Our stroke clinic trains reaching with patients who sit at a table, often in a wheelchair.
We need a floor-standing, motor-assisted arm trainer that carries the patient's right forearm and helps it to reach.

1. Volume: five a year. Use: six hours a day, indoors.
2. Load: up to 4.5 kg at the wrist. The weight support must be adjustable from nothing to the full load with the patient in place, each 5 N step within 15 s.
3. Help: 15 N upward and forward, and 10 N sideways, anywhere in the reaching space. It must feel soft, without a jolt when the patient moves suddenly.
4. Reaching space of the wrist: 400 mm wide, 300 deep and 300 high, starting 100 above a 750 mm table.
5. The forearm must stay free to point where the patient turns it, and to roll at least 60° each way.
6. Wrists from 150 to 190 mm in girth. Our tracking glove has twelve infrared LEDs (20 mA each, lit in turn) and a 15-pole plug.
7. When power fails or the stop button is pressed, the arm must neither fall nor rise, loaded or empty. Restart only by a deliberate reset.
8. It must pass an 800 mm door, weigh no more than 35 kg and be moved by one person.
9. Whatever reaches under the patient's seat or wheelchair may stand no higher than 20 mm off the floor.
10. It must not tip on a 10° slope with the full load, in any arm position.
11. Supply: 230 V, 500 W at most, with a medical-grade power supply.
12. Links to our computer and our muscle stimulator: RS-485 on M12 eight-pole sockets, isolated from the machine and from each other. A stop must also end stimulation.
13. Cost: €20,000 a machine in parts and labour, with no more than €5,000 for tooling in all.

# The design

**Three driven axes place the wrist**

An exoskeleton would need joints in line with the patient's shoulder and elbow, reset for every patient. Holding only the forearm, three driven axes are enough: swing about a vertical axis, a shoulder 520 mm above the floor, and an elbow 620 above that.

The forward link reaches 518 to the gimbal. The cuff's centre lies 84 below the tube and 63 toward the patient, so its lever from the elbow is 525. I place the reaching space 350 to 650 ahead of the swing axis, centred on the cuff. Its corners then need the shoulder from 17° back to 22° forward, the elbow within 33° of square and the swing within 32°. The axes have 45° back, 25° forward, ±50° and ±45°.

**Springs carry the load**

At the elbow the load takes 45 N × 0.525 m = 24 N m, all day. With the help on top, motors alone would have to give 32 N m, besides carrying the link itself. A counterweight 150 mm behind the elbow would weigh 4.5 × 525 / 150 = 16 kg, almost half of the mass allowed.

So each arm axis has a spring strut between a crank pin and an anchor 100 below the axis. The spring's compression equals the distance from pin to anchor, so its moment follows the sine of the angle, as gravity does. Support is set by the crank's radius. At 10.7 N/mm, 2.9 mm more radius at the shoulder gives 10.7 × 100 × 2.9 = 3.1 N m, which is 5 N at 620 mm. A small gearmotor turns a self-locking M6 screw at 90°/s, so the step takes 2.9 turns, or 11.6 s. Both balancers use the same spring.

**The elbow's drive stays in the turret**

Motor, damper and brake weigh 1.3 kg, which I don't want to swing about at the elbow. A push rod on 65 mm cranks would keep only 65 × cos 50° = 42 mm of lever at the end of travel. Two steel ropes between equal drums keep all of it. They also hold the forward link's slope when the upright tilts, so the elbow's spring sees gravity alone.

Spring and brake together can pull (31 + 45) N m / 0.065 m = 1,170 N in the 3 mm carrying rope, plus up to 140 N of preload; it breaks at 5 kN. The upright tube stands 58 behind the pivots, so this rope runs straight down inside it; idlers lead in the thin return rope. At that pull, with 76 / 0.525 = 145 N at the cuff, the offset bends the tube with about (1,170 + 145) N × 58 mm = 76 N m, or 66 MPa in 30 x 2 aluminium.

**Help that gives way**

A motor geared 395:1 and coupled rigidly would feel like a wall to a sudden movement. I put a silicone-oil damper of 1 N m s/rad between the gearhead and the belt pinion, so force builds up with slip.

| Axis | Needed for the help | Lasting torque |
|---|---|---|
| Swing | 10 N × 0.70 m = 7 N m | 9 N m |
| Shoulder | 15 N × 0.62 m = 9.3 N m | 23 N m |
| Elbow | 15 N × 0.525 m = 7.9 N m | 23 N m |

A joint gets 7.16 N m per ampere, so 23 N m takes 3.2 A. The reserve carries load that the cranks haven't yet followed. At 23 N m the pinion carries 4.6 N m, against 8 N m for gearhead and damper. The damper slips at 4.6 rad/s and makes 21 W, so each drive has a fan. Because it slips, every joint has its own absolute encoder.

**Holding without current**

Shoulder and elbow each have a permanent-magnet brake on the load's side of the damper. Its 9 N m gives 45 N m through the 5:1 belt, against 24 N m from a full load, and at most 30 N m from springs that have just lost one. The brake pulls 565 N in the belt, so the turret's belts are 25 wide, with a working pull of 700 N. The swing carries no weight and has a 9 mm belt and no brake.

**A forearm free to turn**

Three passive axes meet in the cuff's centre, so neither support nor help twists the forearm. A closed ring would have to be threaded over the hand. I use an open ring of 216° in six V rollers, and the arm goes in from the side. Someone will lean on the cuff, and the machine tips at an estimated 385 N, so yoke, carriage and ring are 7075 aluminium. Their stress at that lean, and that of rope and PETG cuff, has still to be worked out.

**A foot for doors and wheelchairs**

The welded frame of 40 x 20 tube has its top 80 above the floor, too high to go under a wheelchair. On the patient's side its beams end at the base, and two flat bars run on, 15 high with their glides. The supports stand 725 apart across and 823 from front to rear. Two wheels behind meet the floor when the front beam is lifted.

**Pieces for five machines a year**

The tooling limit rules out injection moulds.
- Large covers are vacuum formed in ABS, with draft and round edges; those of the base are flame-retardant.
- Elbow shells and the swing drive's cover are printed in resin, the cuff and marker box in PETG.
- Base, turret and fork plates are laser cut from 6061, with seats bored afterwards. Hoods are rolled sheet.
- Spindles and housings are turned. The loaded shafts are C45 steel; the swing spindle is 7075, hollow for the cables.
- The gimbal's head, yoke and carriage are milled.
- The three drives share carrier, motor plate, damper and gearmotor.

Gearmotors, dampers, brakes, belts, made-up ropes, bearings, encoders, force sensor, servo drivers and the medical 24 V supply are bought.

**Wiring and stop circuit**

Cables rise through the swing spindle, loop on the top plate to pay out as the upright leans, and follow the tubes outside. The stop button drops a self-holding relay that feeds drivers and brakes, and only reset brings it back. The stimulator's enable depends on the same relay. Each outside port has its own isolating module.

**Assembly and service**

Plate, swing bearing, swing drive and electrics are built up first, then set on the foot and covered. Each turret cheek is built on the bench with its drive, belt and crank, then slid onto dowels; the upright goes in before the second cheek. Elbow and ropes follow, then the top plate, then the spring struts and the gimbal, and last the hoods and side covers. The base covers are halves that slide out sideways under the turret. The top plate ties the cheeks against the springs, so in service the struts must come off before it.

**Check against the brief**

1. Volume: met, with no process that needs a series. Six hours a day: heat run to be tested, fatigue life of springs and ropes to be calculated.
2. Load: 4.5 kg not shown yet, to be tested with weights; the scale ends at 41.1 of 45 mm crank radius at the shoulder and 28.5 of 29 at the elbow, which is a thin margin. The elbow's is under 2%, on an estimated link mass and a nominal spring rate: both must be measured, and its slideway or spring changed if they use it up. Step time met, 11.6 s.
3. Help: met in each direction by itself; sideways 9 / 0.70 = 12.9 N at the farthest corner. Softness to be tested with users.
4. Reaching space: the joints reach all corners, but not met at the bottom. With the forearm level, the carriage's lower corner hangs about 102 below the cuff's centre and strikes the table 100 below; it must be cut back.
5. Roll: met, 70° each way. Free pointing: not met, as a hand raised 30° or more can touch the gimbal near its stops. The gimbal must be reshaped to clear it, which may lengthen the force sensor's lever, and then be tested.
6. Girth: 190 met by the 68 mm bore (214 round); 150 relies on the straps, to be tested. Glove: met, by a driver board in the box on the forward link.
7. Power loss and stop: met, 45 against 30 N m at most. The swing has no brake and gives way slowly to a push. Reset: to be tested with the stop circuit.
8. Door: met, 763 mm. Mass: estimated at 25 to 29 kg, to be weighed. One-person moving to be tested.
9. Height under the seat: met, 15 mm for the bars; the stop button's cable passes under the rear beam and out between them, since it would take up the full 20 mm where it crossed one. The stop box, drawn on the floor, belongs on the table.
10. Slope: estimated at 24°, to be tested.
11. Power: met; (5 + 5 + 1.6 + 2.7) A × 24 V = 343 W from a 500 W medical supply; the 500 W allowed from the mains leave 157 W for its losses.
12. Links: sockets met; stop logic and isolation to be tested. The isolating modules' footprint, pins and rating must be checked against their data sheet before ordering.
13. Cost: not costed; parts, labour and forming tools must be priced against both limits before release. Like drives, one spring for both balancers, and formed and printed covers serve it.

Two weak spots remain. A sideways pull of about 53 N on the cuff at its highest tips the machine. In use the foot must be locked to floor anchors, which every training place then needs and the clinic hasn't yet agreed to; anchors, foot, arm and gimbal have to be worked out for a patient's hardest pull and for leans of 385 N and more. A lean above 10 N m / 0.108 m = 93 N can exceed the force sensor's rating. A mechanical stop beside the sensor must take the excess, and be tested at the hardest lean.

**A foot that can lift, a sensor that can break**

The model below still has neither anchors nor sensor stop, and its gimbal isn't reshaped. All three hold up its release. Its foot, arm and gimbal aren't yet worked out for a patient's hardest pull or for leans of 385 N and more either.

design.py (build123d, millimetres) builds the pieces and their assembly, and ends with product, the parts list, where each made piece names the folder of its shop programs. Its other words: bodies: what moves as one, the first standing still; joins: how the copies of a body hold; joints: a tree, each at 0 in the pose drawn; stops: copies that meet at the end of a range; loops: pins that close a linkage; couples: gears, screws, belts and cables; springs: their two ends; cables: drawn only; order: each copy with the way it comes from, and how far; show: about six seconds of the product at work; bends: pressed aside as the other moves; yearly: how many are made in a year; spec: the ratings, loads, sizes and flows of such a product; drives: what moves each axis; tools: tool points with their payload; tolerances: datums, sizes and fits that matter, by piece. Part 1 of 6:

FILE: design.py
"""Damper-driven arm trainer: three driven axes place the forearm, springs carry its weight, a passive gimbal lets it turn."""

from functools import cache
from math import acos, asin, atan2, cos, degrees, hypot, radians, sin, sqrt, tan

from build123d import *


# Axes
AXES, ARMS = ("swing", "shoulder", "elbow"), ("shoulder", "elbow")
SHOULDER_Z = 520
UPRIGHT = 620  # shoulder to elbow
TUBE_BEHIND = 58  # the upright tube runs behind both pivots
# Swivel, tilt and roll meet in the cuff's centre, so that no force on the cuff twists the forearm. The swivel crosses the forward tube's axis, and leans away from the user.
SWIVEL_ALONG, SWIVEL_LEAN, CENTRE_OFF, YOKE_ANGLE = 518, 37, 105, 65  # YOKE_ANGLE: from swivel to tilt
SLOPE, SWIVEL_POSE, TILT_POSE, ROLL_POSE = 10, 13, 16, -36
SWING_RANGE, SHOULDER_BACK, SHOULDER_FORWARD, ELBOW_RANGE = 45, 45, 25, 50
SWIVEL_RANGE, TILT_RANGE, ROLL_RANGE = 90, 60, 70
OVERTRAVEL = 2  # degrees from the end of a driven range to its buffer

# Fits and threads
PRESS, SLIP, PILOT, LEAD_IN, TIGHT, SNUG = 0.01, 0.01, 0.04, 0.4, 0.02, 0.014  # N7 seats: TIGHT for dowels and large outer rings, SNUG for small ones
PITCH = {2: 0.4, 2.5: 0.45, 3: 0.5, 4: 0.7, 5: 0.8, 6: 1, 8: 1.25, 10: 1.5}
CORE = {2.5: 2.05, 3: 2.5, 4: 3.3, 5: 4.2, 6: 5, 8: 6.8, 10: 8.5}
CLEAR = {2: 2.4, 2.5: 2.9, 3: 3.4, 4: 4.5, 5: 5.5, 6: 6.6, 8: 9}
BEARINGS = {"625": (5, 16, 5, 8.5), "F608": (8, 22, 7, 12.1), "6001": (12, 28, 8, 17.1), "2203": (17, 40, 16, 21.1), "6005": (25, 47, 12, 32), "7008": (40, 68, 15, 48)}  # bore, outside, width, inner ring
SEAT_R = {number: (outside - (TIGHT if outside > 30 else SNUG)) / 2 for number, (_, outside, *_) in BEARINGS.items()}

# Foot
BEAM_W, BEAM_H, BEAM_WALL, BEAM_R, FRAME_Z = 20, 40, 2, 3, 40
RAIL_X, FRONT_Y, REAR_Y, BEAM_FROM, BEAM_TO = 130, -460, 363, -340, 145  # the beams end short of the seat, and the foot passes an 800 mm door
RAIL = REAR_Y - FRONT_Y - BEAM_W
BLOCK_L, BLOCK_HOLE = 32, 20
TOE_W, TOE_T, TOE_BEVEL, TOE_FROM, TOE_TO = 30, 12, 3, 138, 380  # on the user's side flat toes lie on the floor, low enough for feet and wheelchairs to pass over
GLIDE_D, GLIDE_T, GLIDE_STEM, GLIDES_X = 25, 3, (6, 7), (180, 365)
TOE_POST_H = FRAME_Z + BEAM_H - GLIDE_T - TOE_T
WHEEL_D, WHEEL_W, WHEEL_AT, WHEEL_LUG, WHEEL_SHOULDER = 50, 18, (410, 28), (10, 67, 20), 20  # the wheels meet the floor when the front beam is lifted
RAIL_BOLTS_Y, SLEEVE_HOLE = (-144, -3, 335), 10.5  # a sleeve on each bolt keeps it from crushing the rail

# Base
DECK_Z, DECK_T, DECK_W, DECK_FRONT = FRAME_Z + BEAM_H, 6, 280, -160
DECK_TOP, DECK_REAR = DECK_Z + DECK_T, REAR_Y + BEAM_W / 2
DRIVERS, DRIVER_SIZE, DRIVER_HOLES = [(97, 76), (97, -80), (-97, -80)], (75.5, 115, 24), 108
SUPPLY_AT, SUPPLY_SIZE, SUPPLY_HOLES = (-59, 186), (130, 86, 43), (54, 64)
RELAY_AT, RELAY_SIZE, RELAY_HOLES = (62, 186), (50, 34, 36), 62
CONTROLLER_AT, CONTROLLER_SIZE, CONTROLLER_HOLES, BOARD_T, CONTROLLER_LIFT = (-94, 76), (84, 124), (74, 114), 1.6, 8
CABLE_SLOT_Y, CABLE_SLOT = 100, (68, 24)  # inside the swing belt's loop, so that the belt comes off over the cables
EARTH_AT, BOND_AT, BOND_Z = (-80, 300), (-64, 326), 122  # the bond earths the rear panel
GUARD_HALF, GUARD_FLANGE, GUARD_DEEP, GUARD_T, GUARD_Y = 100, 19, 66, 0.8, (-140, 347)
BEND_R, GUARD_FLAP, GUARD_GAP = 1, 96, 6
GUARD_SCREWS = [(sx * (GUARD_HALF + 11), y) for sx in (-1, 1) for y in (-24, 272)]
COVER_HALF, COVER_FRONT, COVER_H, COVER_WALL, DRAFT, COVER_LIFT = 147, -168, 62, 2, 4, 55
COVER_SEAM, HALF_COVER_SCREWS = 1.5, [(112, -146), (118, 256), (24, 362), (20, -66)]  # each half slides out sideways from under the turret
COVER_SCREWS = [(s * x, y) for s in (1, -1) for x, y in HALF_COVER_SCREWS]
SEAM_W, SEAM_LIP, SEAMS = 16, 1.5, [(-149, -42), (42, 251)]  # an H-section laps and seals the halves, ahead of and behind the swing housing
MAINS_LIFT, MAINS_T, MAINS_X, MAINS_Y = 50, 2, (-135, -57, 26), (137, 247, 371)  # an earthed plate over supply, mains wires and inlet takes a foot's load, and sheds drips
MAINS_POSTS = [(-129, 150), (-129, 238), (-129, 362), (-64, 280), (12, 174), (12, 222)]
PANEL_T, PANEL_SCREWS, PANEL_LOW = 2, [(-100, 62), (100, 62)], 50
INLET_AT, INLET_CUT, FAN_AT, SOCKETS, GLAND_AT = (-96, 110), (48, 28), (102, 110), [(62, 99), (62, 121)], (40, 110)
FAN_SIZE, FAN_T, FAN_HOLES, GRILLE, GRILLE_W, GRILLE_PITCH = 40, 10, 32, (22, 34, 38, 34, 22), 4, 6.5
STOP_BOX, STOP_BOX_AT, BUTTON_Y = (68, 106, 53), (300, -160), 20
TOWER_R, TOWER_WALL, TOWER_H, TOWER_LUG_R, TOWER_EXIT = 53, 2, 240, 57, 290

# Belt stages, HTD 5M, 20 to 100 teeth
TEETH, PINION_TEETH, PULLEY_R, PINION_R = 100, 20, 79, 15.35
GROOVE_D, GROOVE_DEEP, TIP_R = 3.1, 2.1, 0.6  # ISO 13050 H5M
SWING_BELT_W, TURRET_BELT_W, BELT_T, BELT_GAP = 9, 25, 1.7, 18  # the turret's belts are sized for the brakes: 9 N m is a pull of 565 N; BELT_GAP: from a drive's seat to the teeth
SWING_W, PULLEY_W = SWING_BELT_W + 2, TURRET_BELT_W + 2
SWING_CENTRES, TURRET_CENTRES, DRIVE_ANGLE, BELT_TAKE_UP = 306, 135, 220, 4  # belts 925-5M and 600-5M
WINDOW_R, WINDOW_W, WINDOW_HALF, BUFFER_D, BUFFER_L, STOP_POST_D, STOP_FOOT = 59, 22, 45, 18, 12, 12, (20, 9)
RING_SEAT, RING_D, RING_H, HEAD_R, HEAD_HOLES, HEAD_LEAD_R, LEAD_BUSH = 56, 76, 5, 45, 14, 64, 10

# Drive unit, from its seat on the plate toward the motor
CARRIER_D, CARRIER_T, CARRIER_BOSS, CARRIER_NOSE = 94, 8, 36, 16
POST_R, POST_L, MOTOR_PLATE_T = 41, 65, 6
MOTOR_FACE, MOTOR_PILOT, MOTOR_SCREW_R, MOTOR_SHAFT, MOTOR_L = CARRIER_T + POST_L + MOTOR_PLATE_T, 21, 13, 21, 129  # 32 mm planetary gearhead
DAMPER_Z, DAMPER_D, DAMPER_L, DAMPER_SCREW_R, DAMPER_PILOT, DAMPER_SHAFT = 15, 66, 24, 19, 20, 14
COUPLING_Z, COUPLING_L, PINION_HUB, FLAT = 40, 30, 8, 5.5
PINION_END, SET_SCREW_Z = 1 - BELT_GAP - SWING_W - PINION_HUB, [-BELT_GAP - wide - 4.5 for wide in (SWING_W, PULLEY_W)]
BRAKE_POST_L, BRAKE_STUD, BRAKE_D, BRAKE_FLANGE_T, BRAKE_L, BRAKE_HUB_L, BRAKE_END = 45, 15, 70, 3, 24, 18, -92
SHAFT_KEYS, KEY_FOOT, BRAKE_SCREW_Z = [(4, 4, 16, middle) for middle in (-42, -83)], 3.5, -88  # pinion, brake
DRAW_PLATE, DRAW_SCREWS_APART, DRAW_SEAT, DRAW_THREAD = (26, 20, 4), 14, CARRIER_D / 2 + BELT_TAKE_UP, 15  # a screw draws each turret drive along its slots, to 300 N in each run of the belt

# Swing bearing, from the base plate's underside
SWING_SPAN, SWING_BODY, SWING_FLANGE, SWING_SCREW_R, SWING_BORE = 95, 78, 104, 46, 28
SWING_TOP, SWING_SPIGOT, TURRET_SCREW_R, SWING_KEY = SWING_SPAN + 10, 36, 29, (6, 6, 18, -10)
SWING_HOLLOW, SWING_WAIST = (32, 6), (71, 22, 76)  # diameter and heights
SWING_TEETH_Z = DECK_T - BELT_GAP - SWING_W
NUT_T = 9  # the size of a KM8 nut

# Turret, across from the middle plane and up from the shoulder
CHEEK_IN, CHEEK_T, FLOOR_T, LEG_W, TONGUE_W = 80, 8, 12, 90, 30
CHEEK_OUT, FLOOR_Z = CHEEK_IN + CHEEK_T, DECK_Z + SWING_TOP
LEG_Y = FLOOR_Z + FLOOR_T / 2 - SHOULDER_Z
CHEEK_SCREWS, CHEEK_DOWELS = (-34, 34), (-17, 17)
HOUSING_IN, HOUSING_BODY, HOUSING_FLANGE, HOUSING_SCREW_R = 36, 58, 86, 37
SPINDLE_END, SPINDLE_BORE, HUB_SEAT, PULLEY_SCREW_R, PULLEY_PILOT, HUB_KEY = 15.5, 16, 15, 21, 20, (8, 7, 18, 26.5)
# A stub on the link's spindle floats in a self-aligning bearing in the rope drum, in the ropes' plane: their pull doesn't pass through the cheeks, and the turret can't rack
STUB_SPIGOT, STUB_SEAT, STUB_POCKET, STUB_SCREW_Z, SPINDLE_THREAD = 12, 3, 13.5, 0.5, 18
STUB_R, STUB_HALF = BEARINGS["2203"][0] / 2 - SLIP, BEARINGS["2203"][2] / 2
PULLEY_IN = CHEEK_IN + BELT_GAP
PULLEY_OUT = PULLEY_IN + PULLEY_W
BAR, SIDE_POST_L, EAR_Y, EAR_W = 12, 95, 80, 20
SIDE_POSTS = [(-66, 76), (124, 28), (-112, -141), (112, -141)]
TERMINAL_BOX, TERMINAL_BOX_Y, TERMINAL_BOX_HOLES = (28, 20, 16), -138, 42  # shares out the brakes' and the fans' supply

# Hood
HOOD_HALF, HOOD_Y, HOOD_TOP, HOOD_LOW, HOOD_R, HOOD_T = 90, 156, 153, -372, 60, 0.8
HOOD_BAR_Z, HOOD_SCREWS_X, TONGUE_SCREWS_X = -22, (-50, 50), (-8, 8)
TOP_T, TOP_HALF, HOOD_EDGE, HOOD_TOP_Y = 4, 92, 72, 83  # the top plate stays on when the hoods come off
SLOT_W, SLOT_FRONT, SLOT_LOW = 34, -58, 12  # a finger's room beyond each end of the upright's swing
BRUSH_W, BRUSH_T, BRUSH_LAP, BRUSH_GAP = 25, 1.5, 6, 0.5  # two rows of bristles close the slot
GROMMET_AT, GROMMET_D, HOOD_FAN_X = (-52, 54), 22, 50
PANE_AT, PANE_HOLE, PANE_LAP, PANE_T = (-24, -20), 120, 7, 1.5  # the balancer's scale is read through it
SIDE_HALF, CREST_LOW, CREST_T, SIDE_WALL, SIDE_EDGE, SIDE_RIM = 160, 112, 1.5, 1.6, 10, HOOD_HALF + 0.5
SKYLINE = [(SIDE_HALF, 148, 50), (84, 166, 40), (70, 226, 30), (28, 262, 18), (-SIDE_HALF, 130, HOOD_R)]  # from the rear over the peak to the front
SIDE_DEEP = CHEEK_OUT + SIDE_POST_L + SIDE_WALL - SIDE_RIM

# Balancers: the spring's compression equals the distance from crank pin to anchor
ANCHOR, STRUT_X, EYE_T, ROD_SPAN, ROD_L, ROD_THREADS, ROD_BUSH = 100, 153, 12, 58, 328, (22, 35), (6.1, 8, 10)
CRANK_MIN, CRANK_MAX, CRANK_ANGLE = 3, (45, 29), (270, 163)  # shoulder, elbow; the elbow's shorter slideway keeps its spring 20 from solid
TICK_ZERO, TICK_STEP, TICKS, TICK_W, TICK_DEEP = (15, 6), (2.9, 2.5), 10, 0.6, 0.25  # crank radius for the empty cuff, and for each 5 N more
CRANK_SET = [zero + 5 * step for zero, step in zip(TICK_ZERO, TICK_STEP)]  # 25 N
POINTER_D, POINTER_L, POINTER_FOOT, POINTER_Z, POINTER_ANGLE = 2, 24, 4, 20, -24
SLIDER, SLIDER_T, GUIDE_WALLS, GUIDE_W, GUIDE_H, LEAD_Z, LEAD_HOLE = (30, 32), 14, (5, 8), 52, 18, 9, 6.2
GUIDE_FROM, GUIDE_TO = CRANK_MIN - SLIDER[0] / 2 - GUIDE_WALLS[0], max(CRANK_MAX) + SLIDER[0] / 2 + GUIDE_WALLS[1]
LEAD_L, THRUST_T, LEAD_PLAY = 105, 4.5, 0.1  # the lead screw runs between two thrust ball bearings, and locks itself
TRIM_D, TRIM_L, TRIM_PILOT, TRIM_SCREW_R, TRIM_SHAFT = 16, 57, 8, 6.5, 7.5  # a gearmotor rides on each crank, its hexagon shaft in the lead screw's socket
TRIM_PLATE, TRIM_POSTS_APART, TRIM_POST_L, TRIM_CONTROLLER = (35, 17, 2), 26, 13, (30, 36, 20)
GUIDE_SCREWS = [(u, v) for u in (-11, 58) for v in (-21, 21)]
SPRING_WIRE, SPRING_D, SPRING_COILS, SPRING_FREE = 5.5, 42, 18, 265
SPRING_GRADE = "EN 10270-1 DH, 1620 MPa"  # shot peened; both balancers take the same spring
ROCKER_LOW, SEAT_T, SEAT_FLOOR, SPRING_GUIDE, SPRING_PLATE_T, BUSH_D, BUSH_FLANGE = 30, 5, 7, (28, 1.5, 218), 10, 32, (40, 1)
CATCH_AT, CATCH_D = 187, 6  # a bar through the guide keeps the spring squeezed while the strut is off the robot

# Upright link and rope
TUBE_D, TUBE_WALL, CLAMP_FROM, CLAMP_L, CLAMP_W = 30, 2, 95, 34, 36
CLAMP_FRONT, CLAMP_BACK, CLAMP_SLIT = 54, 19, 1.5
CLAMP_SCREWS, CLAMP_PINS = [(-22, 10), (-34, 17), (-47, 24)], [(-20, 27), (-48, 7)]  # the screws, at 3 N m, grip the tube; the dowels carry the moment
CLAMP_FLOOR, CROSS_PIN, CROSS_PIN_Z = 2, (5, 35), 19  # the floors set the link's length; the pins, between the ropes, keep shoulder and elbow parallel
UPRIGHT_TUBE = UPRIGHT - 2 * (CLAMP_FROM + CLAMP_FLOOR)
ROPE_D, RETURN_D, ROPE_FLOOR, SHEAVE_R, ROPE_GROOVE = 3, 1.5, 63.5, 68, 3.2  # the thick rope carries the arm and runs straight; only the thin one passes the idlers
IDLER_R, IDLER_RIM, IDLER_FLOOR, IDLER_GROOVE, IDLER_AT, IDLER_W, IDLER_FOOT = 14.5, 16, 13.4, 2, (37, 77), 7, 20
HUB_T, DRUM_T, STOP_R, DRUM_WINDOW = 10, 10, 42, 234  # a buffer on the link hub stands in the drum's window, and stops the elbow both ways
RAMP_R, RAMP_TURN, LUG_MIDDLE, LUG_APART, LUG_SPAN, NUT_FLOOR = 28.5, 50, 54, 30, (-2, 8), 40  # each rope leaves the drum's groove over a ramp, in line with its terminal
TERMINAL_FROM, TERMINAL_L, TERMINAL_THREAD = -15, 38, 24
ROPE_GUARD_R, ROPE_GUARD_T, ROPE_GUARD_IN, ROPE_LID_T, ROPE_GUARD_OPEN = 74, 1.6, 8, 1.5, 240  # open below, where a spanner reaches the ropes' nuts
ROPE_GUARD_EARS, ROPE_GUARD_SCREWS = [(84, 42), (-10, 89), (-84, 42)], [(0, 45), (14, 80)]
TIE_Z = 256

# Elbow
FORK_T, ELBOW_HUB, ELBOW_HUB_D, WEB_T, LINK_T, LINK_W, AXLE_THREAD = 5, 17, 36, 8, 4, 28, 14
ELBOW_WINDOW_R, ELBOW_WINDOW_W, ELBOW_WINDOWS = 41, 28, (0, 122, 238)
NIPPLE_D, NIPPLE_SEAT, NIPPLE_ANGLES = 8, 8.2, (125, 150)  # each seat breaks through the rim, so that a nipple goes in with its rope on it
LINK_DOWELS, LINK_BOLTS = (27, 57, 78, 101), (42, 89.5)
ELBOW_HEAD, SHELL_SCREW, DISC_SCREW_R, DISC_SCREW_ANGLE = (28, -68), (54, -88), (54, 34), 56
DISC_R, DISC_HALF, DISC_RIM, SKIN = 76, 10.5, 7, 2
SOCKET_HALF_W, SOCKET_HALF_H, SOCKET_R, SOCKET_FROM, SOCKET_TO, NOSE = 23, 24, 8, 94, 124, 181
SHELL_TOP, SHELL_REAR, SHELL_LOW, SHELL_NECK, SHELL_CROWN, SHELL_WEDGE, SHELL_RIM = 79, 100, -172, 35, 15.5, 6, 5  # each cheek is one plane, from the crown down to the neck
BOSS_R, BOSS_FACE, BOSS_L, BOSS_EDGE, CAP_R, CAP_SHANK, CAP_DOME, CAP_SEAT, CAP_LIP = 17.5, 29, 50, 3, 11, 16, 13, 2.5, 0.5
SHELL_EDGE, FLARE_TOP, FLARE_LOW = 11, 37, 19.5  # at both buffers more than 20 mm stay free for a finger between socket and shell
FORK_OUT, SHELL_SKIRT = CLAMP_W / 2 + FORK_T, CLAMP_W / 2 + 0.5

# Forward link, along it from the elbow
TANG_FROM, TANG_TO, TUBE_FROM, SOCKET_D, GLUE_GAP = 71, 108, 112, 34, 0.15
TUBE_TO, FITTING_DEEP, FITTING_FLANGE, SENSOR_D, SENSOR_FLATS, SENSOR_T = 483, 20, 4, 36, 32, 12
TUBE_PINS = (135, 470)
SENSOR_BASE_R, SENSOR_THREAD, SENSOR_TOOL = 8, 9, (28, 8)
WRAPS, END_WRAP, WRAP_W, FORWARD_TIE = (253, 291, 332, 361, 380, 404, 428, 452), 476, 18, 222
BOX, BOX_AT, BOX_UP, BOX_PITCH, BOX_WALL, LID_T = (92, 48, 33), 130, 4, 16, 2, 2
BOX_SCREWS, MARKER_BOARD, MARKER_HOLES, BOX_BOSS, LEAD_SLOT = (82, 38), (72, 42), (64, 34), 6, 5
PLUG_W, PLUG_L, PLUG_AT, PLUG_ANGLE, STRAP_W, STRAP_T = 18, 60, 213, 160, 25, 1.5

# Gimbal
HUB_W, HUB_R, SENSOR_POSTS, SENSOR_LIFT = 21, 19, 32, 13
# Each pivot's head clamps shim, inner rings, spacer and foot ring; its shoulder only centres, in a bore that it doesn't bottom in. The spacer keeps the second flange 0.5 off the hub,
# and the outer rings slide in their seats until their retaining compound has set, so that no clamping force passes the balls
FLANGE_D, FLANGE_T, PIVOT_BORE, PIVOT_SHIM, PIVOT_SPACER, PIVOT_SEAT, PIVOT_SHOULDER, PIVOT_PILOT, SHOULDER_THREAD = 25, 1.5, 22.02, 1, 10.5, 2, 30, 4, 11
PIVOT_RING_Z, PIVOT_HEAD = HUB_W / 2 + FLANGE_T - BEARINGS["F608"][2], HUB_W / 2 + FLANGE_T + PIVOT_SHIM
PIN_R, PIN_D, PIN_DEEP, STOP_GROOVE, ROLL_PIN_D = 15, 4, 8, 5, 3
PIVOT_FOOT = PIVOT_SPACER - PIVOT_RING_Z + BEARINGS["F608"][2] + PIVOT_SEAT
# Cuff and roll ring stay within YOKE_IN of the centre, and all of the forward link lies beyond YOKE_PAD along the swivel: they pass each other in every pose.
YOKE_IN, YOKE_PAD, YOKE_W, YOKE_END, YOKE_EDGE, YOKE_HOLE, YOKE_HOLE_ANGLES = 74, 88, 38, (14, 19), 3, 12, (24, 41)
HUB_AT = YOKE_PAD + PIVOT_FOOT
HEAD_ARM_T, HEAD_EDGE, HEAD_WINDOW_EDGE, HEAD_SCREW_SEAT = 18, 4, 2, -6
HEAD_ARM, HEAD_WINDOW = [(-17, HUB_W / 2, 5.5), (-26, 21.5, 8), (-58, 33, 7), (-76, 20, 7), (-68, -15, 16), (-38, -15, 30), (-29, -HUB_W / 2, 10)], [(-53, 4, 8), (-32, 1, 5.5)]
TILT_DRUM_R, TILT_DRUM_EDGE, TILT_RECESS_R, TILT_RECESS_W, TILT_RECESS_HALF, TILT_WEB = 42, 10, 28.5, 17, 135, 4
CARRIAGE_SEAT, CARRIAGE_SCREWS_Z, CARRIAGE_GRIP, CARRIAGE_THREAD = 38, (-6, 3), 22, 9  # the carriage stands in a slot of the drum's rim
# Round the head, from where the swivel crosses the tube's axis: toward the user, back and up.
TRAY_X, TRAY_Z, TRAY_DEEP, TRAY_FRONT_T, TRAY_SIDE_T, TRAY_TOP_T = (-84, -62, -50), (-44, -2), 34, 3, 4, 3
TRAY_SCREWS_AT = [(-60, -16), (-65, -28)]
AMPLIFIER, AMPLIFIER_AT, AMPLIFIER_HOLES = (28, 16, 17), (-65, -1), [(-6, -4), (6, 4)]
EYE_AT, EYE_LUG_T, EYE_BORE, EYE_SINK, EYE_EDGE, EYE_TONGUE, EYE_SCREWS_Z = (-71, -66), 12, 11, 20, 1.5, 5, (-24, -35)
ANGLE_BOARD, WRIST_BOARD, WRIST_BOARD_AT, WRIST_LIFT = (40, 24), (42, 44), (-14, -23), 12
WRIST_HOLES, WRIST_CORNER, ANGLE_CORNER = [(1, -12), (1, -37), (-16, -12)], 7, 11
MODULE_PLATE_R, MODULE_PLATE_T, MODULE_PLATE_ANGLE = 10, 5, 60
MODULE_D, MODULE_THREAD, MODULE_NECK, MODULE_L, MODULE_ANGLE = 22, 10, 16, 23, -25
MODULE_PLUG, MODULE_PLUG_AT, MODULE_SOCKET = (5, 11, 23), (14, 0, 22), 7
CARRIAGE_T, CARRIAGE_ANGLE, CARRIAGE_HALF, ROLLER_STEP = 12, 250, 22, 16
SADDLE_ANGLE, WRIST_AHEAD = 225, 13  # round the level forearm; from the centre to the glove's frame
RAIL_IN, RAIL_OUT, RAIL_T, RAIL_HALF, LUG_ANGLE, ROLLER_ROOT, ROLLER_W = 56, 66, 4, 108, 102, 5.53, 6
RAIL_MID, RAIL_Z = (RAIL_IN + RAIL_OUT) / 2, -CARRIAGE_T / 2 - 1 - ROLLER_W / 2
ROLL_HEAD, ROLL_HEAD_HOLES, ROLL_SCALE_W = (10, 16), 26, 6
CUFF_R, CUFF_WALL, CUFF_FRONT, CUFF_REAR, CUFF_HALF, LINER_T, LUG_W = 41, 3, 49, -49, 122, 4, 10
CUFF_IN, SADDLE_HALF, STRAP_SLOT = CUFF_R - CUFF_WALL, 48, 10  # the straps pass under the saddle and in through slots beside it, and draw liner and wrist down onto it; degrees
STRAPS = [(31, 90), (-43, 164)]  # place along the forearm, length of the loose end; the rear one's slots are open, and it is glued under the saddle
STRAP_LOOP_ANGLE = 95  # degrees round the cuff
MARKERS = [(-17, -3, 74), (22, -10, 66), (-16, -21, 92), (17, -24, 88), (-39, -43, 119), (-17, -43, 123), (10, -48, 125),
           (-47, -57, 131), (-25, -55, 140), (16, -52, 149), (34, -35, 74), (63, -64, 109)]

UP, DOWN, EAST, WEST, NORTH, SOUTH = (0, 0, 1), (0, 0, -1), (1, 0, 0), (-1, 0, 0), (0, 1, 0), (0, -1, 0)
ON, UNDER = (Align.CENTER, Align.CENTER, Align.MIN), (Align.CENTER, Align.CENTER, Align.MAX)
CUT = Mode.SUBTRACT


def polar(r, angle, centre=(0, 0)):
    return centre[0] + r * cos(radians(angle)), centre[1] + r * sin(radians(angle))


def around(r, count, start=0, centre=(0, 0)):
    return [polar(r, start + 360 * k / count, centre) for k in range(count)]


def corners(size, centre=(0, 0)):
    return [(centre[0] + sx * size[0] / 2, centre[1] + sy * size[1] / 2) for sx in (-1, 1) for sy in (-1, 1)]


def level(points, z):
    return [(x, y, z) for x, y in points]


def broken(profile):
    """A half section's corners (r, z); a third number chamfers that corner."""
    points = []
    for before, (r, z, *edge), after in zip(profile[-1:] + profile, profile, profile[1:] + profile[:1]):
        for other in (before, after) if edge else ():
            step = edge[0] / hypot(other[0] - r, other[1] - z)
            points.append((r + (other[0] - r) * step, z + (other[1] - z) * step))
        points += [] if edge else [(r, z)]
    return points


def half_section(profile):
    with BuildSketch(Plane.XZ) as section:
        with BuildLine():
            Polyline(*broken(profile), close=True)
        make_face()
    return section.sketch


def outline(points, plane=Plane.XY):
    """A polygon of corners (x, y); a third number rounds that corner."""
    with BuildSketch() as shape:
        with BuildLine():
            Polyline(*[p[:2] for p in points], close=True)
        make_face()
        for x, y, radius in (p for p in points if len(p) > 2):
            fillet(shape.vertices().sort_by_distance((x, y, 0))[0], radius)
    face = shape.face()
    return plane * (face if face.normal_at().Z > 0 else -face)


def curved_slot(r, width, middle, half, z=0):
    with BuildSketch(Plane.XY.offset(z)) as slot:
        SlotArc(Edge.make_circle(r, start_angle=middle - half, end_angle=middle + half), width)
    return slot.sketch


def sector(inner, outer, middle, half, z=0):
    with BuildSketch(Plane.XY.offset(z)) as band:
        with BuildLine():
            arcs = [CenterArc((0, 0), r, middle - half, 2 * half) for r in (inner, outer)]
            for end in (0, 1):
                Line(arcs[0] @ end, arcs[1] @ end)
        make_face()
    return band.sketch


def annulus(inner, outer, z=0):
    with BuildSketch(Plane.XY.offset(z)) as ring:
        Circle(outer)
        Circle(inner, mode=CUT)
    return ring.sketch


def band_round(circles, grow=0):
    """What a taut band encloses round circles (x, y, r), given anticlockwise; a negative radius lies outside the band."""
    rounds = [(x, y, r + grow) for x, y, r in circles]
    ways = [degrees(atan2(b[1] - a[1], b[0] - a[0]) - acos((a[2] - b[2]) / hypot(b[0] - a[0], b[1] - a[1]))) for a, b in zip(rounds, rounds[1:] + rounds[:1])]
    with BuildSketch() as shape:
        with BuildLine():
            for (x, y, r), after, come, go in zip(rounds, rounds[1:] + rounds[:1], ways[-1:] + ways, ways):
                turn = (go - come) % 360 - 360 * (r < 0)
                ThreePointArc(*[polar(r, come + turn * k / 2, (x, y)) for k in range(3)])
                Line(polar(r, go, (x, y)), polar(after[2], go, after))
        make_face()
    return shape.sketch


def seats(points, out):
    return [Plane(point, z_dir=out).location for point in points]


def drill(points, out, d, depth, sink=0):
    """Holes from points on a face that looks toward out; sink: the diameter of a 90 degree mouth."""
    with Locations(*seats(points, out)):
        Cylinder(d / 2, depth, align=UNDER, mode=CUT)
        if sink:
            Cone(d / 2, sink / 2, (sink - d) / 2, align=UNDER, mode=CUT)


def tap_blind(points, out, d, depth):
    drill(points, out, d, depth)
    drill(points, out, CORE[d], depth + 2 * PITCH[d])


def dowel_holes(points, out, d, depth):
    """Blind and reamed, ending in the drill's point."""
    drill(points, out, d - TIGHT, depth)
    with Locations(*seats(points, out)):
        with Locations((0, 0, -depth)):
            Cone(0, d / 2 - 0.1, 0.3 * (d - 0.2), align=UNDER, mode=CUT)


def reamed_blind(at, out, d, depth, lead_in):
    """The same with a lead-in."""
    r = d / 2
    hole = turned([(0, 1), (r + lead_in + 1, 1), (r, -lead_in), (r, -depth), (0, -depth - 0.3 * d)])
    with Locations(*seats([at], out)):
        add(hole, mode=CUT)


def bore(points, out, d, depth):
    drill(points, out, d, depth, d + 2 * LEAD_IN)


def counterbored(points, out, d, head, depth):
    """Screw holes from their heads' seats, which look toward out."""
    drill(points, out, CLEAR[d], depth)
    drill(points, tuple(-v for v in out), head, depth)


def round_off(part, radius, face=-1):
    fillet(part.faces().filter_by(Plane.XY).sort_by(Axis.Z)[face].outer_wire().edges(), radius)


GRILLE_SLOTS = [(GRILLE_PITCH * (row - 2), length) for row, length in enumerate(GRILLE)]
FAN_SCREWS = corners((FAN_HOLES, FAN_HOLES))


def fan_grille(plane):
    """Slots and screw holes for a 40 mm fan."""
    with BuildSketch(plane) as holes:
        with Locations(*FAN_SCREWS):
            Circle(CLEAR[3] / 2)
        for y, length in GRILLE_SLOTS:
            with Locations((0, y)):
                SlotOverall(length, GRILLE_W)
    return holes.sketch


# ---------------------------------------------------------------- foot and base

def beam(start, end):
    with BuildPart() as part:
        with BuildSketch(Plane.YZ.offset(start)):
            RectangleRounded(BEAM_W, BEAM_H, BEAM_R)
            RectangleRounded(BEAM_W - 2 * BEAM_WALL, BEAM_H - 2 * BEAM_WALL, BEAM_R - BEAM_WALL, mode=CUT)
        extrude(amount=end - start)
    return part.part


RAIL_MID_Y = (FRONT_Y + REAR_Y) / 2
RAIL_HOLES = [(y - RAIL_MID_Y, 0, BEAM_H / 2) for y in RAIL_BOLTS_Y]
SLEEVE_HOLES = [(x, y, -z) for x, y, z in RAIL_HOLES]
PANEL_HOLES = [(x, BEAM_W / 2, z - FRAME_Z - BEAM_H / 2) for x, z in PANEL_SCREWS]
BEAM_VENT = [(0, 0, -BEAM_H / 2)]


def make_rail():
    with BuildPart() as part:
        add(beam(-RAIL / 2, RAIL / 2))
        drill(RAIL_HOLES, UP, CLEAR[6], BEAM_WALL)
        drill(SLEEVE_HOLES, DOWN, SLEEVE_HOLE, BEAM_WALL)
    return part.part


def make_front_beam():
    with BuildPart() as part:
        add(beam(BEAM_FROM, BEAM_TO))
        drill(BEAM_VENT, DOWN, 4, BEAM_WALL)
    return part.part


def make_rear_beam():
    with BuildPart() as part:
        add(beam(BEAM_FROM, BEAM_TO))
        drill(BEAM_VENT, DOWN, 4, BEAM_WALL)
        drill(PANEL_HOLES, NORTH, 3.3, BEAM_WALL)
    return part.part


def make_foot_block():
    with BuildPart() as part:
        Box(BLOCK_L, BEAM_W, BEAM_H, align=(Align.MIN, Align.CENTER, Align.CENTER))
        drill([(BLOCK_HOLE, 0, BEAM_H / 2)], UP, 10, BEAM_H)
    return part.part


TOE_HALF = [(TOE_W / 2, 0), (TOE_W / 2, TOE_T - TOE_BEVEL), (TOE_W / 2 - TOE_BEVEL, TOE_T)]
TOE_SECTION, GLIDE_HOLES = TOE_HALF + [(-y, z) for y, z in TOE_HALF[::-1]], [(x, 0, 0) for x in GLIDES_X]
AXLE_HOLE = (WHEEL_LUG[0] / 2, WHEEL_AT[0] - REAR_Y + BEAM_W / 2, WHEEL_AT[1] - FRAME_Z + WHEEL_LUG[2] / 2)


def make_toe():
    with BuildPart() as part:
        extrude(outline(TOE_SECTION, Plane.YZ.offset(TOE_FROM)), TOE_TO - TOE_FROM)
        drill(GLIDE_HOLES, DOWN, GLIDE_STEM[0], TOE_T)
    return part.part


def make_toe_post():
    with BuildPart() as part:
        Box(BEAM_W, BEAM_W, TOE_POST_H, align=ON)
    return part.part


def make_wheel_lug():
    with BuildPart() as part:
        Box(*WHEEL_LUG, align=(Align.CENTER, Align.MIN, Align.CENTER))
        drill([AXLE_HOLE], EAST, 6, WHEEL_LUG[0])
    return part.part


CARRIER_SCREWS = around(POST_R, 3)


def drive_slots(angle, centres):
    """Slots for a drive's nose and screws, along its belt."""
    with BuildSketch() as slots:
        with Locations(Rot(0, 0, angle) * Pos(centres, 0) * Rot(0, 0, 180)):
            SlotCenterToCenter(BELT_TAKE_UP, CARRIER_BOSS + 0.6)
            with Locations(*CARRIER_SCREWS):
                SlotCenterToCenter(BELT_TAKE_UP, 5.8)
    return slots.sketch


BUFFER_FREE = WINDOW_HALF + degrees((WINDOW_W - BUFFER_D) / 2 / WINDOW_R) - OVERTRAVEL
SWING_BUFFERS = [polar(WINDOW_R, 90 + SWING_RANGE - BUFFER_FREE), polar(WINDOW_R, 270 - SWING_RANGE + BUFFER_FREE)]
SHOULDER_BUFFERS = [polar(WINDOW_R, SHOULDER_FORWARD - BUFFER_FREE), polar(WINDOW_R, 180 - SHOULDER_BACK + BUFFER_FREE)]
SWING_SCREWS = around(SWING_SCREW_R, 4, 45)
HEAD_SCREWS = [(HEAD_R, s * HEAD_HOLES / 2) for s in (-1, 1)]
RAIL_BOLTS = [(sx * RAIL_X, y) for sx in (-1, 1) for y in RAIL_BOLTS_Y]
DRIVER_SCREWS = [(x, y + s * DRIVER_HOLES / 2) for x, y in DRIVERS for s in (-1, 1)]
RELAY_SCREWS = [(RELAY_AT[0] + s * RELAY_HOLES / 2, RELAY_AT[1]) for s in (-1, 1)]
TOWER_LUGS = around(TOWER_LUG_R, 3, 30)
TOWER_SCREWS = [(x, y + SWING_CENTRES) for x, y in TOWER_LUGS]
DECK_WINDOWS = [(97, 76, 54, 84), (97, -80, 54, 84), (-97, -80, 54, 84), (-91, 88, 56, 76), (0, -110, 90, 60), (-91, 6, 50, 44), (97, 0, 44, 24), (90, 320, 44, 56), (*SUPPLY_AT, 110, 44), (72, 228, 90, 36), (60, 154, 110, 22),
                (-72, 244, 62, 22), (*RELAY_AT, 44, 24), (80, 269, 40, 28)]


def make_base_plate():
    with BuildPart() as part:
        extrude(outline([(-DECK_W / 2, DECK_FRONT, 22), (DECK_W / 2, DECK_FRONT, 22), (DECK_W / 2, DECK_REAR, 3), (-DECK_W / 2, DECK_REAR, 3)]), DECK_T)
        with BuildSketch():
            add(drive_slots(90, SWING_CENTRES))
            for x, y, w, h in DECK_WINDOWS + [(0, CABLE_SLOT_Y, *CABLE_SLOT)]:
                with Locations((x, y)):
                    RectangleRounded(w, h, 8)
        extrude(amount=DECK_T, mode=CUT)
        drill(level(RAIL_BOLTS + SWING_SCREWS, DECK_T), UP, CLEAR[6], DECK_T)
        drill([(HEAD_LEAD_R, 0, DECK_T)], UP, LEAD_BUSH, DECK_T)
        bore([(0, 0, DECK_T)], UP, SWING_BODY, DECK_T)
        drill(level(SWING_BUFFERS, DECK_T), UP, CLEAR[8], DECK_T)
        drill(level(DRIVER_SCREWS + RELAY_SCREWS + GUARD_SCREWS + COVER_SCREWS + MAINS_POSTS + [EARTH_AT, BOND_AT], DECK_T), UP, 4, DECK_T)
        drill(level(HEAD_SCREWS + corners(CONTROLLER_HOLES, CONTROLLER_AT), DECK_T), UP, 3, DECK_T)
        drill(level(corners(SUPPLY_HOLES, SUPPLY_AT) + TOWER_SCREWS, DECK_T), UP, CLEAR[3], DECK_T)
    return part.part


def make_belt_guard():
    t, r, edge = GUARD_T, BEND_R, GUARD_HALF + GUARD_FLANGE
    half = [(GUARD_HALF, -GUARD_DEEP, r + t), (GUARD_HALF, -t, r), (edge, -t), (edge, 0), (GUARD_HALF - t, 0, r + t), (GUARD_HALF - t, t - GUARD_DEEP, r)]
    with BuildPart() as part:
        extrude(outline(half + [(-x, *rest) for x, *rest in half[::-1]], Plane.XZ.offset(-GUARD_Y[1])), GUARD_Y[1] - GUARD_Y[0])
        for end, out in zip(GUARD_Y, (-1, 1)):
            flap = [(end, -GUARD_DEEP), (end + out * (r + t + 1), -GUARD_DEEP, r + t), (end + out * (r + t + 1), -GUARD_GAP), (end + out * (r + 1), -GUARD_GAP), (end + out * (r + 1), t - GUARD_DEEP, r), (end, t - GUARD_DEEP)]
            extrude(outline(flap, Plane.YZ), GUARD_FLAP, both=True)
        drill(level(GUARD_SCREWS, 0), UP, CLEAR[4], t)
    return part.part


def drafted(plan, height, edge):
    """The shape of a forming tool: a plan drawn up with draft, its top edge rounded."""
    with BuildPart() as part:
        extrude(plan, height, taper=DRAFT)
        round_off(part, edge)
    return part.part


def base_cover_form(inset, below=0):
    grow = below * sin(radians(DRAFT)) / cos(radians(DRAFT)) - inset
    half, front, rear, r = COVER_HALF + grow, COVER_FRONT - grow, DECK_REAR + 45 + grow, 30 + grow
    return drafted(outline([(-half, front, r), (half, front, r), (half, rear, r), (-half, rear, r)], Plane.XY.offset(-below)), COVER_H - inset + below, 14 - inset)


COVER_HOLES = [((0, 0), SWING_BODY + 4), ((0, SWING_CENTRES), 2 * TOWER_R + 2)]


def base_cover(side):
    with BuildPart() as part:
        add(base_cover_form(0))
        add(base_cover_form(COVER_WALL), mode=CUT)
        split(bisect_by=Plane.XZ.offset(-DECK_REAR - PANEL_T))
        split(bisect_by=Plane((side * COVER_SEAM / 2, 0, 0), z_dir=(side, 0, 0)))
        for at, d in COVER_HOLES:
            drill([(*at, COVER_H)], UP, d, 5)
        drill([(side * x, y, COVER_H) for x, y in HALF_COVER_SCREWS], UP, CLEAR[5], 5)
    return part.part


def make_right_base_cover():
    return base_cover(1)


def make_left_base_cover():
    return base_cover(-1)


def make_mains_cover():
    (left, waist, right), (front, step, rear), (x, y) = MAINS_X, MAINS_Y, HALF_COVER_SCREWS[1]
    with BuildPart() as part:
        extrude(outline([(left, front, 5), (right, front, 5), (right, step, 5), (waist, step, 30), (waist, rear, 5), (left, rear, 5)]), MAINS_T)
        drill(level(MAINS_POSTS, MAINS_T), UP, CLEAR[4], MAINS_T)
        drill([(-x, y, MAINS_T)], UP, 10, MAINS_T)
    return part.part


def make_rear_panel():
    half, top = DECK_W / 2, DECK_TOP + COVER_LIFT - 0.6
    with BuildPart() as part:
        with BuildSketch():
            add(outline([(-half, PANEL_LOW, 4), (half, PANEL_LOW, 4), (half, top, 13), (-half, top, 13)]))
            with Locations(INLET_AT):
                Rectangle(*INLET_CUT, mode=CUT)  # snap-in IEC 60320 C14 inlet
            with Locations(*SOCKETS, GLAND_AT):
                Circle(6.1, mode=CUT)  # M12 sockets and gland
            with Locations(*PANEL_SCREWS, (BOND_AT[0], BOND_Z)):
                Circle(CLEAR[4] / 2, mode=CUT)
        extrude(amount=PANEL_T)
        extrude(fan_grille(Plane((*FAN_AT, 0))), PANEL_T, dir=UP, mode=CUT)
    return part.part


def make_drive_cover():
    inner, lug = TOWER_R - TOWER_WALL, 4.5
    with BuildPart() as part:
        revolve(half_section([(inner, 0), (TOWER_R, 0), (TOWER_R, TOWER_H, 8), (0, TOWER_H), (0, TOWER_H - TOWER_WALL), (inner, TOWER_H - TOWER_WALL, 7)]), Axis.Z)
        for angle in (30, 150, 270):
            side = Plane.XZ.rotated((0, 0, angle))
            extrude(outline([(inner + 0.5, 0), (TOWER_LUG_R + lug, 0), (TOWER_LUG_R + lug, 12), (inner + 0.5, 26)], side), lug, both=True)
        drill(level(TOWER_LUGS, 0), DOWN, 2.5, 10)
        for angle, wide in [(TOWER_EXIT, 12)] + [(middle + 10 * k, 4) for middle in (90, 210) for k in range(-3, 4)]:  # the cables' way out; air inlets round the damper
            window = [(0, 6), (wide / 2, 6 + wide * 0.7), (wide / 2, 46), (-wide / 2, 46), (-wide / 2, 6 + wide * 0.7)]
            extrude(outline(window, Plane.YZ.rotated((0, 0, angle)).offset(inner - 3)), 8, mode=CUT)
        extrude(fan_grille(Plane.XY.offset(TOWER_H)), TOWER_WALL, dir=DOWN, mode=CUT)
    return part.part


# ---------------------------------------------------------------- swing axis

SWING_HOUSING = [(SEAT_R["7008"], 0, 0.6), (SWING_BODY / 2 - PILOT / 2, 0, 0.6), (SWING_BODY / 2 - PILOT / 2, DECK_T), (SWING_FLANGE / 2, DECK_T, 0.5), (SWING_FLANGE / 2, DECK_T + 9, 0.5),
                 (SWING_BODY / 2 - 1, DECK_T + 9), (SWING_BODY / 2 - 1, SWING_WAIST[1]), *[(SWING_WAIST[0] / 2, z) for z in SWING_WAIST[1:]], (SWING_BODY / 2 - 1, SWING_WAIST[2]),
                 (SWING_BODY / 2 - 1, SWING_SPAN, 0.5), (SEAT_R["7008"], SWING_SPAN, 0.6), (SEAT_R["7008"], SWING_SPAN - 15), (31.5, SWING_SPAN - 15), (31.5, 15), (SEAT_R["7008"], 15)]
SWING_END = SWING_TEETH_Z - NUT_T - 2
SWING_SPINDLE = [(SWING_BORE / 2, SWING_END, 1.5), (20 - PILOT / 2, SWING_END, 1.2), (20 - PILOT / 2, SWING_TEETH_Z + 1), (18.8, SWING_TEETH_Z + 1), (18.8, SWING_TEETH_Z + 4), (20 - PILOT / 2, SWING_TEETH_Z + 4),
                 (20 - PILOT / 2, 0), (20 - SLIP / 2, 1), (20 - SLIP / 2, SWING_SPAN - 17), (20 + PRESS / 2, SWING_SPAN - 16), (20 + PRESS / 2, SWING_SPAN), (23.5, SWING_SPAN), (23.5, SWING_SPAN + 3), (35, SWING_SPAN + 3, 0.5),
                 (35, SWING_TOP, 0.5), (SWING_SPIGOT / 2 - PILOT / 2, SWING_TOP), (SWING_SPIGOT / 2 - PILOT / 2, SWING_TOP + 4, 0.6), (SWING_HOLLOW[0] / 2, SWING_TOP + 4, 0.8),
                 (SWING_HOLLOW[0] / 2, SWING_HOLLOW[1]), (SWING_BORE / 2, SWING_HOLLOW[1] - 4)]
SWING_RING_Z = -CHEEK_T - 2
PULLEY_BLANK_R = PULLEY_R + 2.5
SWING_PULLEY = [(20, SWING_TEETH_Z, 0.5), (PULLEY_BLANK_R, SWING_TEETH_Z), (PULLEY_BLANK_R, SWING_TEETH_Z + SWING_W), (RING_D / 2, SWING_TEETH_Z + SWING_W), (RING_D / 2, SWING_RING_Z),
                (RING_SEAT / 2, SWING_RING_Z), (RING_SEAT / 2, -4, 0.5), (23.5, -4), (23.5, 0), (20, 0, 0.5)]


def key_seat(key, shaft_r, deep, side=Plane.YZ):
    """A DIN 6885 A keyseat along z."""
    wide, _, length, middle = key
    with BuildSketch(side.offset(shaft_r - deep)) as seat:
        with Locations((0, middle)):
            SlotOverall(length, wide, rotation=90)
    return seat.sketch


def keyway(wide, to, z, length):
    with Locations((0, 0, z)):
        Box(to, wide, length, align=(Align.MIN, Align.CENTER, Align.MIN), mode=CUT)


GROOVE_AT, TIP_AT, TIP_SPAN = PULLEY_R - GROOVE_DEEP + GROOVE_D / 2, PULLEY_R - TIP_R, GROOVE_D / 2 + TIP_R  # where the arcs' centres lie
GROOVES, TIP_ANGLE = around(GROOVE_AT, TEETH), degrees(acos((GROOVE_AT ** 2 + TIP_AT ** 2 - TIP_SPAN ** 2) / (2 * GROOVE_AT * TIP_AT)))


def tooth_gap(k, grow=0):
    """Land, flank, flank and land: where the arcs of the k-th gap meet, so far outside the metal."""
    angles, groove = [360 * k / TEETH + s * TIP_ANGLE for s in (-1, 1)], Vector(GROOVES[k % TEETH])
    flanks = [tuple(groove + (Vector(polar(TIP_AT, angle)) - groove) * (GROOVE_D / 2 - grow) / TIP_SPAN)[:2] for angle in angles]
    return polar(PULLEY_R + grow, angles[0]), *flanks, polar(PULLEY_R + grow, angles[1])


def toothed_plate(z):
    """Round-bottomed gaps that flare into rounded tips, and the two windows for the buffers."""
    windows = [curved_slot(WINDOW_R, WINDOW_W, middle, WINDOW_HALF) for middle in (90, 270)]
    with BuildSketch(Plane.XY.offset(z)) as plate:
        with BuildLine():
            for k in range(TEETH):
                land, flank, far_flank, far_land = tooth_gap(k)
                RadiusArc(land, flank, -TIP_R)
                ThreePointArc(flank, polar(PULLEY_R - GROOVE_DEEP, 360 * k / TEETH), far_flank)
                RadiusArc(far_flank, far_land, -TIP_R)
                RadiusArc(far_land, tooth_gap(k + 1)[0], -PULLEY_R)
        make_face()
        add(windows, mode=CUT)
    return plate.sketch


STOP_POST = [(0, 0), (STOP_FOOT[0] / 2, 0, 0.4), (STOP_FOOT[0] / 2, STOP_FOOT[1], 0.4), (STOP_POST_D / 2, STOP_FOOT[1]), (STOP_POST_D / 2, STOP_FOOT[1] + BUFFER_L, 1), (0, STOP_FOOT[1] + BUFFER_L)]


def make_stop_post():
    with BuildPart() as part:
        revolve(half_section(STOP_POST), Axis.Z)
        tap_blind([(0, 0, 0)], DOWN, 8, 12)
    return part.part


def make_swing_housing():
    with BuildPart() as part:
        revolve(half_section(SWING_HOUSING), Axis.Z)
        drill(level(SWING_SCREWS, DECK_T), DOWN, 6, 9)
    return part.part


def make_swing_spindle():
    with BuildPart() as part:
        revolve(half_section(SWING_SPINDLE), Axis.Z)  # M40 x 1.5 at its lower end
        extrude(key_seat(SWING_KEY, 20, 3.5), 5, mode=CUT)
        drill(level(around(TURRET_SCREW_R, 6), SWING_TOP), UP, 5, 7)
    return part.part

def make_swing_pulley():
    with BuildPart() as part:
        revolve(half_section(SWING_PULLEY), Axis.Z)
        extrude(toothed_plate(SWING_TEETH_Z), -SWING_TEETH_Z, dir=UP, mode=Mode.INTERSECT)
        drill([(s * WINDOW_R, 0, SWING_TEETH_Z) for s in (-1, 1)], DOWN, WINDOW_W, SWING_W)
        keyway(SWING_KEY[0], 22.8, SWING_TEETH_Z, -SWING_TEETH_Z)
    return part.part


# ---------------------------------------------------------------- drives

DAMPER_CARRIER = [(SEAT_R["6001"], -CARRIER_NOSE, 0.5), (CARRIER_BOSS / 2, -CARRIER_NOSE, 0.5), (CARRIER_BOSS / 2, 0), (CARRIER_D / 2, 0, 0.5), (CARRIER_D / 2, CARRIER_T, 0.5),
                  (SEAT_R["6001"], CARRIER_T, 0.5), (SEAT_R["6001"], 0), (12.5, 0), (12.5, 8 - CARRIER_NOSE), (SEAT_R["6001"], 8 - CARRIER_NOSE)]
PINION_SHAFT = [(0, PINION_END), (6 - SLIP / 2, PINION_END, 0.6), (6 - SLIP / 2, -1.5), (6 + PRESS / 2, -0.5), (6 + PRESS / 2, CARRIER_T), (8, CARRIER_T), (8, DAMPER_Z - 5),
                (25, DAMPER_Z - 5, 0.4), (25, DAMPER_Z, 0.4), (DAMPER_PILOT / 2 - PILOT / 2, DAMPER_Z), (DAMPER_PILOT / 2 - PILOT / 2, DAMPER_Z + 2, 0.4), (0, DAMPER_Z + 2)]
BRAKE_SHAFT = [(r, BRAKE_END if z == PINION_END else z, *edge) for r, z, *edge in PINION_SHAFT]
POSTS, DAMPER_SCREWS, MOTOR_SCREWS = around(POST_R, 3, 40), around(DAMPER_SCREW_R, 4, 45), around(MOTOR_SCREW_R, 4, 45)
DRAW_HOLE, DRAW_SCREW, DRAW_PLATE_SCREWS = (-CARRIER_D / 2, 0, CARRIER_T / 2), (0, CARRIER_T / 2), [(s * DRAW_SCREWS_APART / 2, -CHEEK_T / 2) for s in (-1, 1)]
CARRIER_HOLES, CARRIER_HOLE_D = [polar(31.5, angle) for angle in (80, 320)], 22


def make_damper_carrier():
    with BuildPart() as part:
        revolve(half_section(DAMPER_CARRIER), Axis.Z)
        drill(level(POSTS + CARRIER_SCREWS, CARRIER_T), UP, 5, CARRIER_T)
        drill(level(CARRIER_HOLES, CARRIER_T), UP, CARRIER_HOLE_D, CARRIER_T)
        tap_blind([DRAW_HOLE], WEST, 4, DRAW_THREAD)
    return part.part


def make_draw_plate():
    with BuildPart() as part:
        with BuildSketch():
            RectangleRounded(*DRAW_PLATE[:2], 3)
        extrude(amount=DRAW_PLATE[2])
        drill(level([DRAW_SCREW] + DRAW_PLATE_SCREWS, 0), DOWN, CLEAR[4], DRAW_PLATE[2])
    return part.part


def make_pinion_shaft():
    with BuildPart() as part:
        revolve(half_section(PINION_SHAFT), Axis.Z)
        drill(level(DAMPER_SCREWS, DAMPER_Z - 5), DOWN, CLEAR[4], 5, 9)
        with Locations((FLAT, 0, PINION_END)):
            Box(2, 12, 6, align=(Align.MIN, Align.CENTER, Align.MIN), mode=CUT)
    return part.part


def make_brake_shaft():
    with BuildPart() as part:
        revolve(half_section(BRAKE_SHAFT), Axis.Z)
        drill(level(DAMPER_SCREWS, DAMPER_Z - 5), DOWN, CLEAR[4], 5, 9)
        for key in SHAFT_KEYS:
            extrude(key_seat(key, KEY_FOOT, 0), 4, mode=CUT)
    return part.part


def make_motor_plate():
    with BuildPart() as part:
        extrude(band_round([(*at, 7) for at in POSTS]), MOTOR_PLATE_T)
        bore([(0, 0, MOTOR_PLATE_T)], UP, MOTOR_PILOT, MOTOR_PLATE_T)
        drill(level(MOTOR_SCREWS, MOTOR_PLATE_T), UP, CLEAR[3], MOTOR_PLATE_T)
        drill(level(POSTS, MOTOR_PLATE_T), UP, CLEAR[5], MOTOR_PLATE_T)
    return part.part


# ---------------------------------------------------------------- turret

FLOOR_SCREWS = {out: [(out[0] * CHEEK_IN, y, FLOOR_T / 2) for y in CHEEK_SCREWS] for out in (EAST, WEST)}
FLOOR_DOWELS = {out: [(out[0] * CHEEK_IN, y, FLOOR_T / 2) for y in CHEEK_DOWELS] for out in (EAST, WEST)}
TONGUE_SCREWS = {out: [(x, out[1] * HOOD_Y, FLOOR_T / 2) for x in TONGUE_SCREWS_X] for out in (NORTH, SOUTH)}
HOOD_BARS = [(s * (HOOD_Y - BAR / 2), HOOD_BAR_Z) for s in (-1, 1)]
CHEEK_BOLTS = HOOD_BARS + [(x, LEG_Y) for x in CHEEK_SCREWS]
EAR_TOP, TERMINAL_BOX_SCREWS = HOOD_TOP - TOP_T, [(s * TERMINAL_BOX_HOLES / 2, TERMINAL_BOX_Y) for s in (-1, 1)]
EAR_SCREWS = [(s * EAR_Y, EAR_TOP, CHEEK_T / 2) for s in (-1, 1)]
CHEEK_HEAD_SCREWS = [(-y, x) for x, y in HEAD_SCREWS]
DRAW_EDGE, DRAW_WAY = TURRET_CENTRES + DRAW_SEAT, (*polar(1, DRIVE_ANGLE), 0)  # the cheek's edge behind the drive stands square to the belt
DRAW_EDGE_SCREWS = [(*polar(x, DRIVE_ANGLE + 90, polar(DRAW_EDGE, DRIVE_ANGLE)), CHEEK_T / 2) for x, _ in DRAW_PLATE_SCREWS]


def make_turret_plate():
    quarter = [(CHEEK_IN, LEG_W / 2), (TONGUE_W / 2, LEG_W / 2, 12), (TONGUE_W / 2, HOOD_Y)]
    half = quarter + [(-x, *rest) for x, *rest in quarter[::-1]]
    with BuildPart() as part:
        extrude(outline(half + [(-x, -y, *rest) for x, y, *rest in half]), FLOOR_T)
        with BuildSketch():
            with Locations((0, 94), (0, -94)):
                SlotOverall(88, 14, rotation=90)
            with Locations((50, 0), (-50, 0)):
                RectangleRounded(22, LEG_W - 24, 8)
        extrude(amount=FLOOR_T, mode=CUT)
        bore([(0, 0, 0)], DOWN, SWING_SPIGOT, FLOOR_T)
        drill(level(around(TURRET_SCREW_R, 6), FLOOR_T), UP, CLEAR[5], FLOOR_T)
        for out in (EAST, WEST):
            tap_blind(FLOOR_SCREWS[out], out, 6, 14)
            dowel_holes(FLOOR_DOWELS[out], out, 5, 12)
        for out in (NORTH, SOUTH):
            tap_blind(TONGUE_SCREWS[out], out, 4, 9)
    return part.part


def make_cheek():
    draw_edge = [(*polar(along, 270 - DRIVE_ANGLE, polar(DRAW_EDGE, 180 - DRIVE_ANGLE)), 10) for along in (-38, 20)]
    right = [(LEG_W / 2, LEG_Y - 9, 4), (LEG_W / 2, -160, 25), *draw_edge, (HOOD_Y, -8, 8), (98, 84, 20),
             (EAR_Y + EAR_W / 2, EAR_TOP, 3), (EAR_Y - EAR_W / 2, EAR_TOP, 3), (58, 86, 12), (30, 78, 20)]
    paired = [[(17, -66, 6), (54, -46, 6), (62, -140, 6), (32, -146, 6), (30, -122, 6), (17, -116, 6)], [(14, 46, 5), (38, 36, 12), (48, 14, 4), (62, 14, 4), (58, 68, 5), (14, 68, 5)],
              [(69, 90, 4), (89, 90, 4), (85, 130, 4), (75, 130, 4)]]
    over_drive = [(-74, -32, 6), (-104, -44, 12), (-139, -62, 5), (-139, -4, 6), (-88, 76, 5), (-72, 60, 6)]
    round_motor = [(74, -134, 8), (114, -130, 10), (144, -98, 10), (139, -36, 10), (137, -12, 6), (86, 80, 5), (70, 72, 5)]  # the other cheek's motor passes here
    with BuildPart() as part:
        with BuildSketch():
            add(outline(right + [(-x, *rest) for x, *rest in right[::-1]]))
            for window in paired + [[(-x, *rest) for x, *rest in window] for window in paired] + [over_drive, round_motor]:
                add(outline(window), mode=CUT)
            with Locations((0, LEG_Y + 94)):
                RectangleRounded(LEG_W - 34, 144, 14, mode=CUT)
            add(drive_slots(DRIVE_ANGLE, TURRET_CENTRES), mode=CUT)
            with Locations((0, HEAD_LEAD_R)):
                Circle(LEAD_BUSH / 2, mode=CUT)
        extrude(amount=CHEEK_T)
        bore([(0, 0, 0)], DOWN, HOUSING_BODY, CHEEK_T)
        bore([(0, -ANCHOR, 0)], DOWN, 18, CHEEK_T)
        drill(level(CHEEK_BOLTS, 0), DOWN, CLEAR[6], CHEEK_T)
        bore([(x, LEG_Y, 0) for x in CHEEK_DOWELS], DOWN, 5, CHEEK_T)
        drill(level(around(HOUSING_SCREW_R, 4, 45), 0), DOWN, 6, CHEEK_T)
        drill(level(SHOULDER_BUFFERS, 0), DOWN, CLEAR[8], CHEEK_T)
        tap_blind(EAR_SCREWS, NORTH, 4, 10)
        tap_blind(DRAW_EDGE_SCREWS, DRAW_WAY, 4, 10)
        drill(level(SIDE_POSTS + TERMINAL_BOX_SCREWS, 0), DOWN, 4, CHEEK_T)
        drill(level(CHEEK_HEAD_SCREWS, 0), DOWN, 3, CHEEK_T)
    return part.part


def make_cross_bar():
    with BuildPart() as part:
        Box(2 * CHEEK_IN, BAR, BAR)
        for out in (EAST, WEST):
            tap_blind([(out[0] * CHEEK_IN, 0, 0)], out, 6, 14)
        drill([(x, BAR / 2, 0) for x in HOOD_SCREWS_X], NORTH, 4, BAR)
    return part.part


JOURNAL = STRUT_X - 4
ANCHOR_END = [(10, CHEEK_IN, 0.3), (9 - SLIP, CHEEK_IN), (9 - SLIP, JOURNAL - 3), (8, JOURNAL - 2), (8, JOURNAL), (6 - SLIP / 2, JOURNAL), (6 - SLIP / 2, JOURNAL + 7.8, 0.4), (0, JOURNAL + 7.8)]
ANCHOR_BAR = [(r, -z, *edge) for r, z, *edge in ANCHOR_END[::-1]] + ANCHOR_END
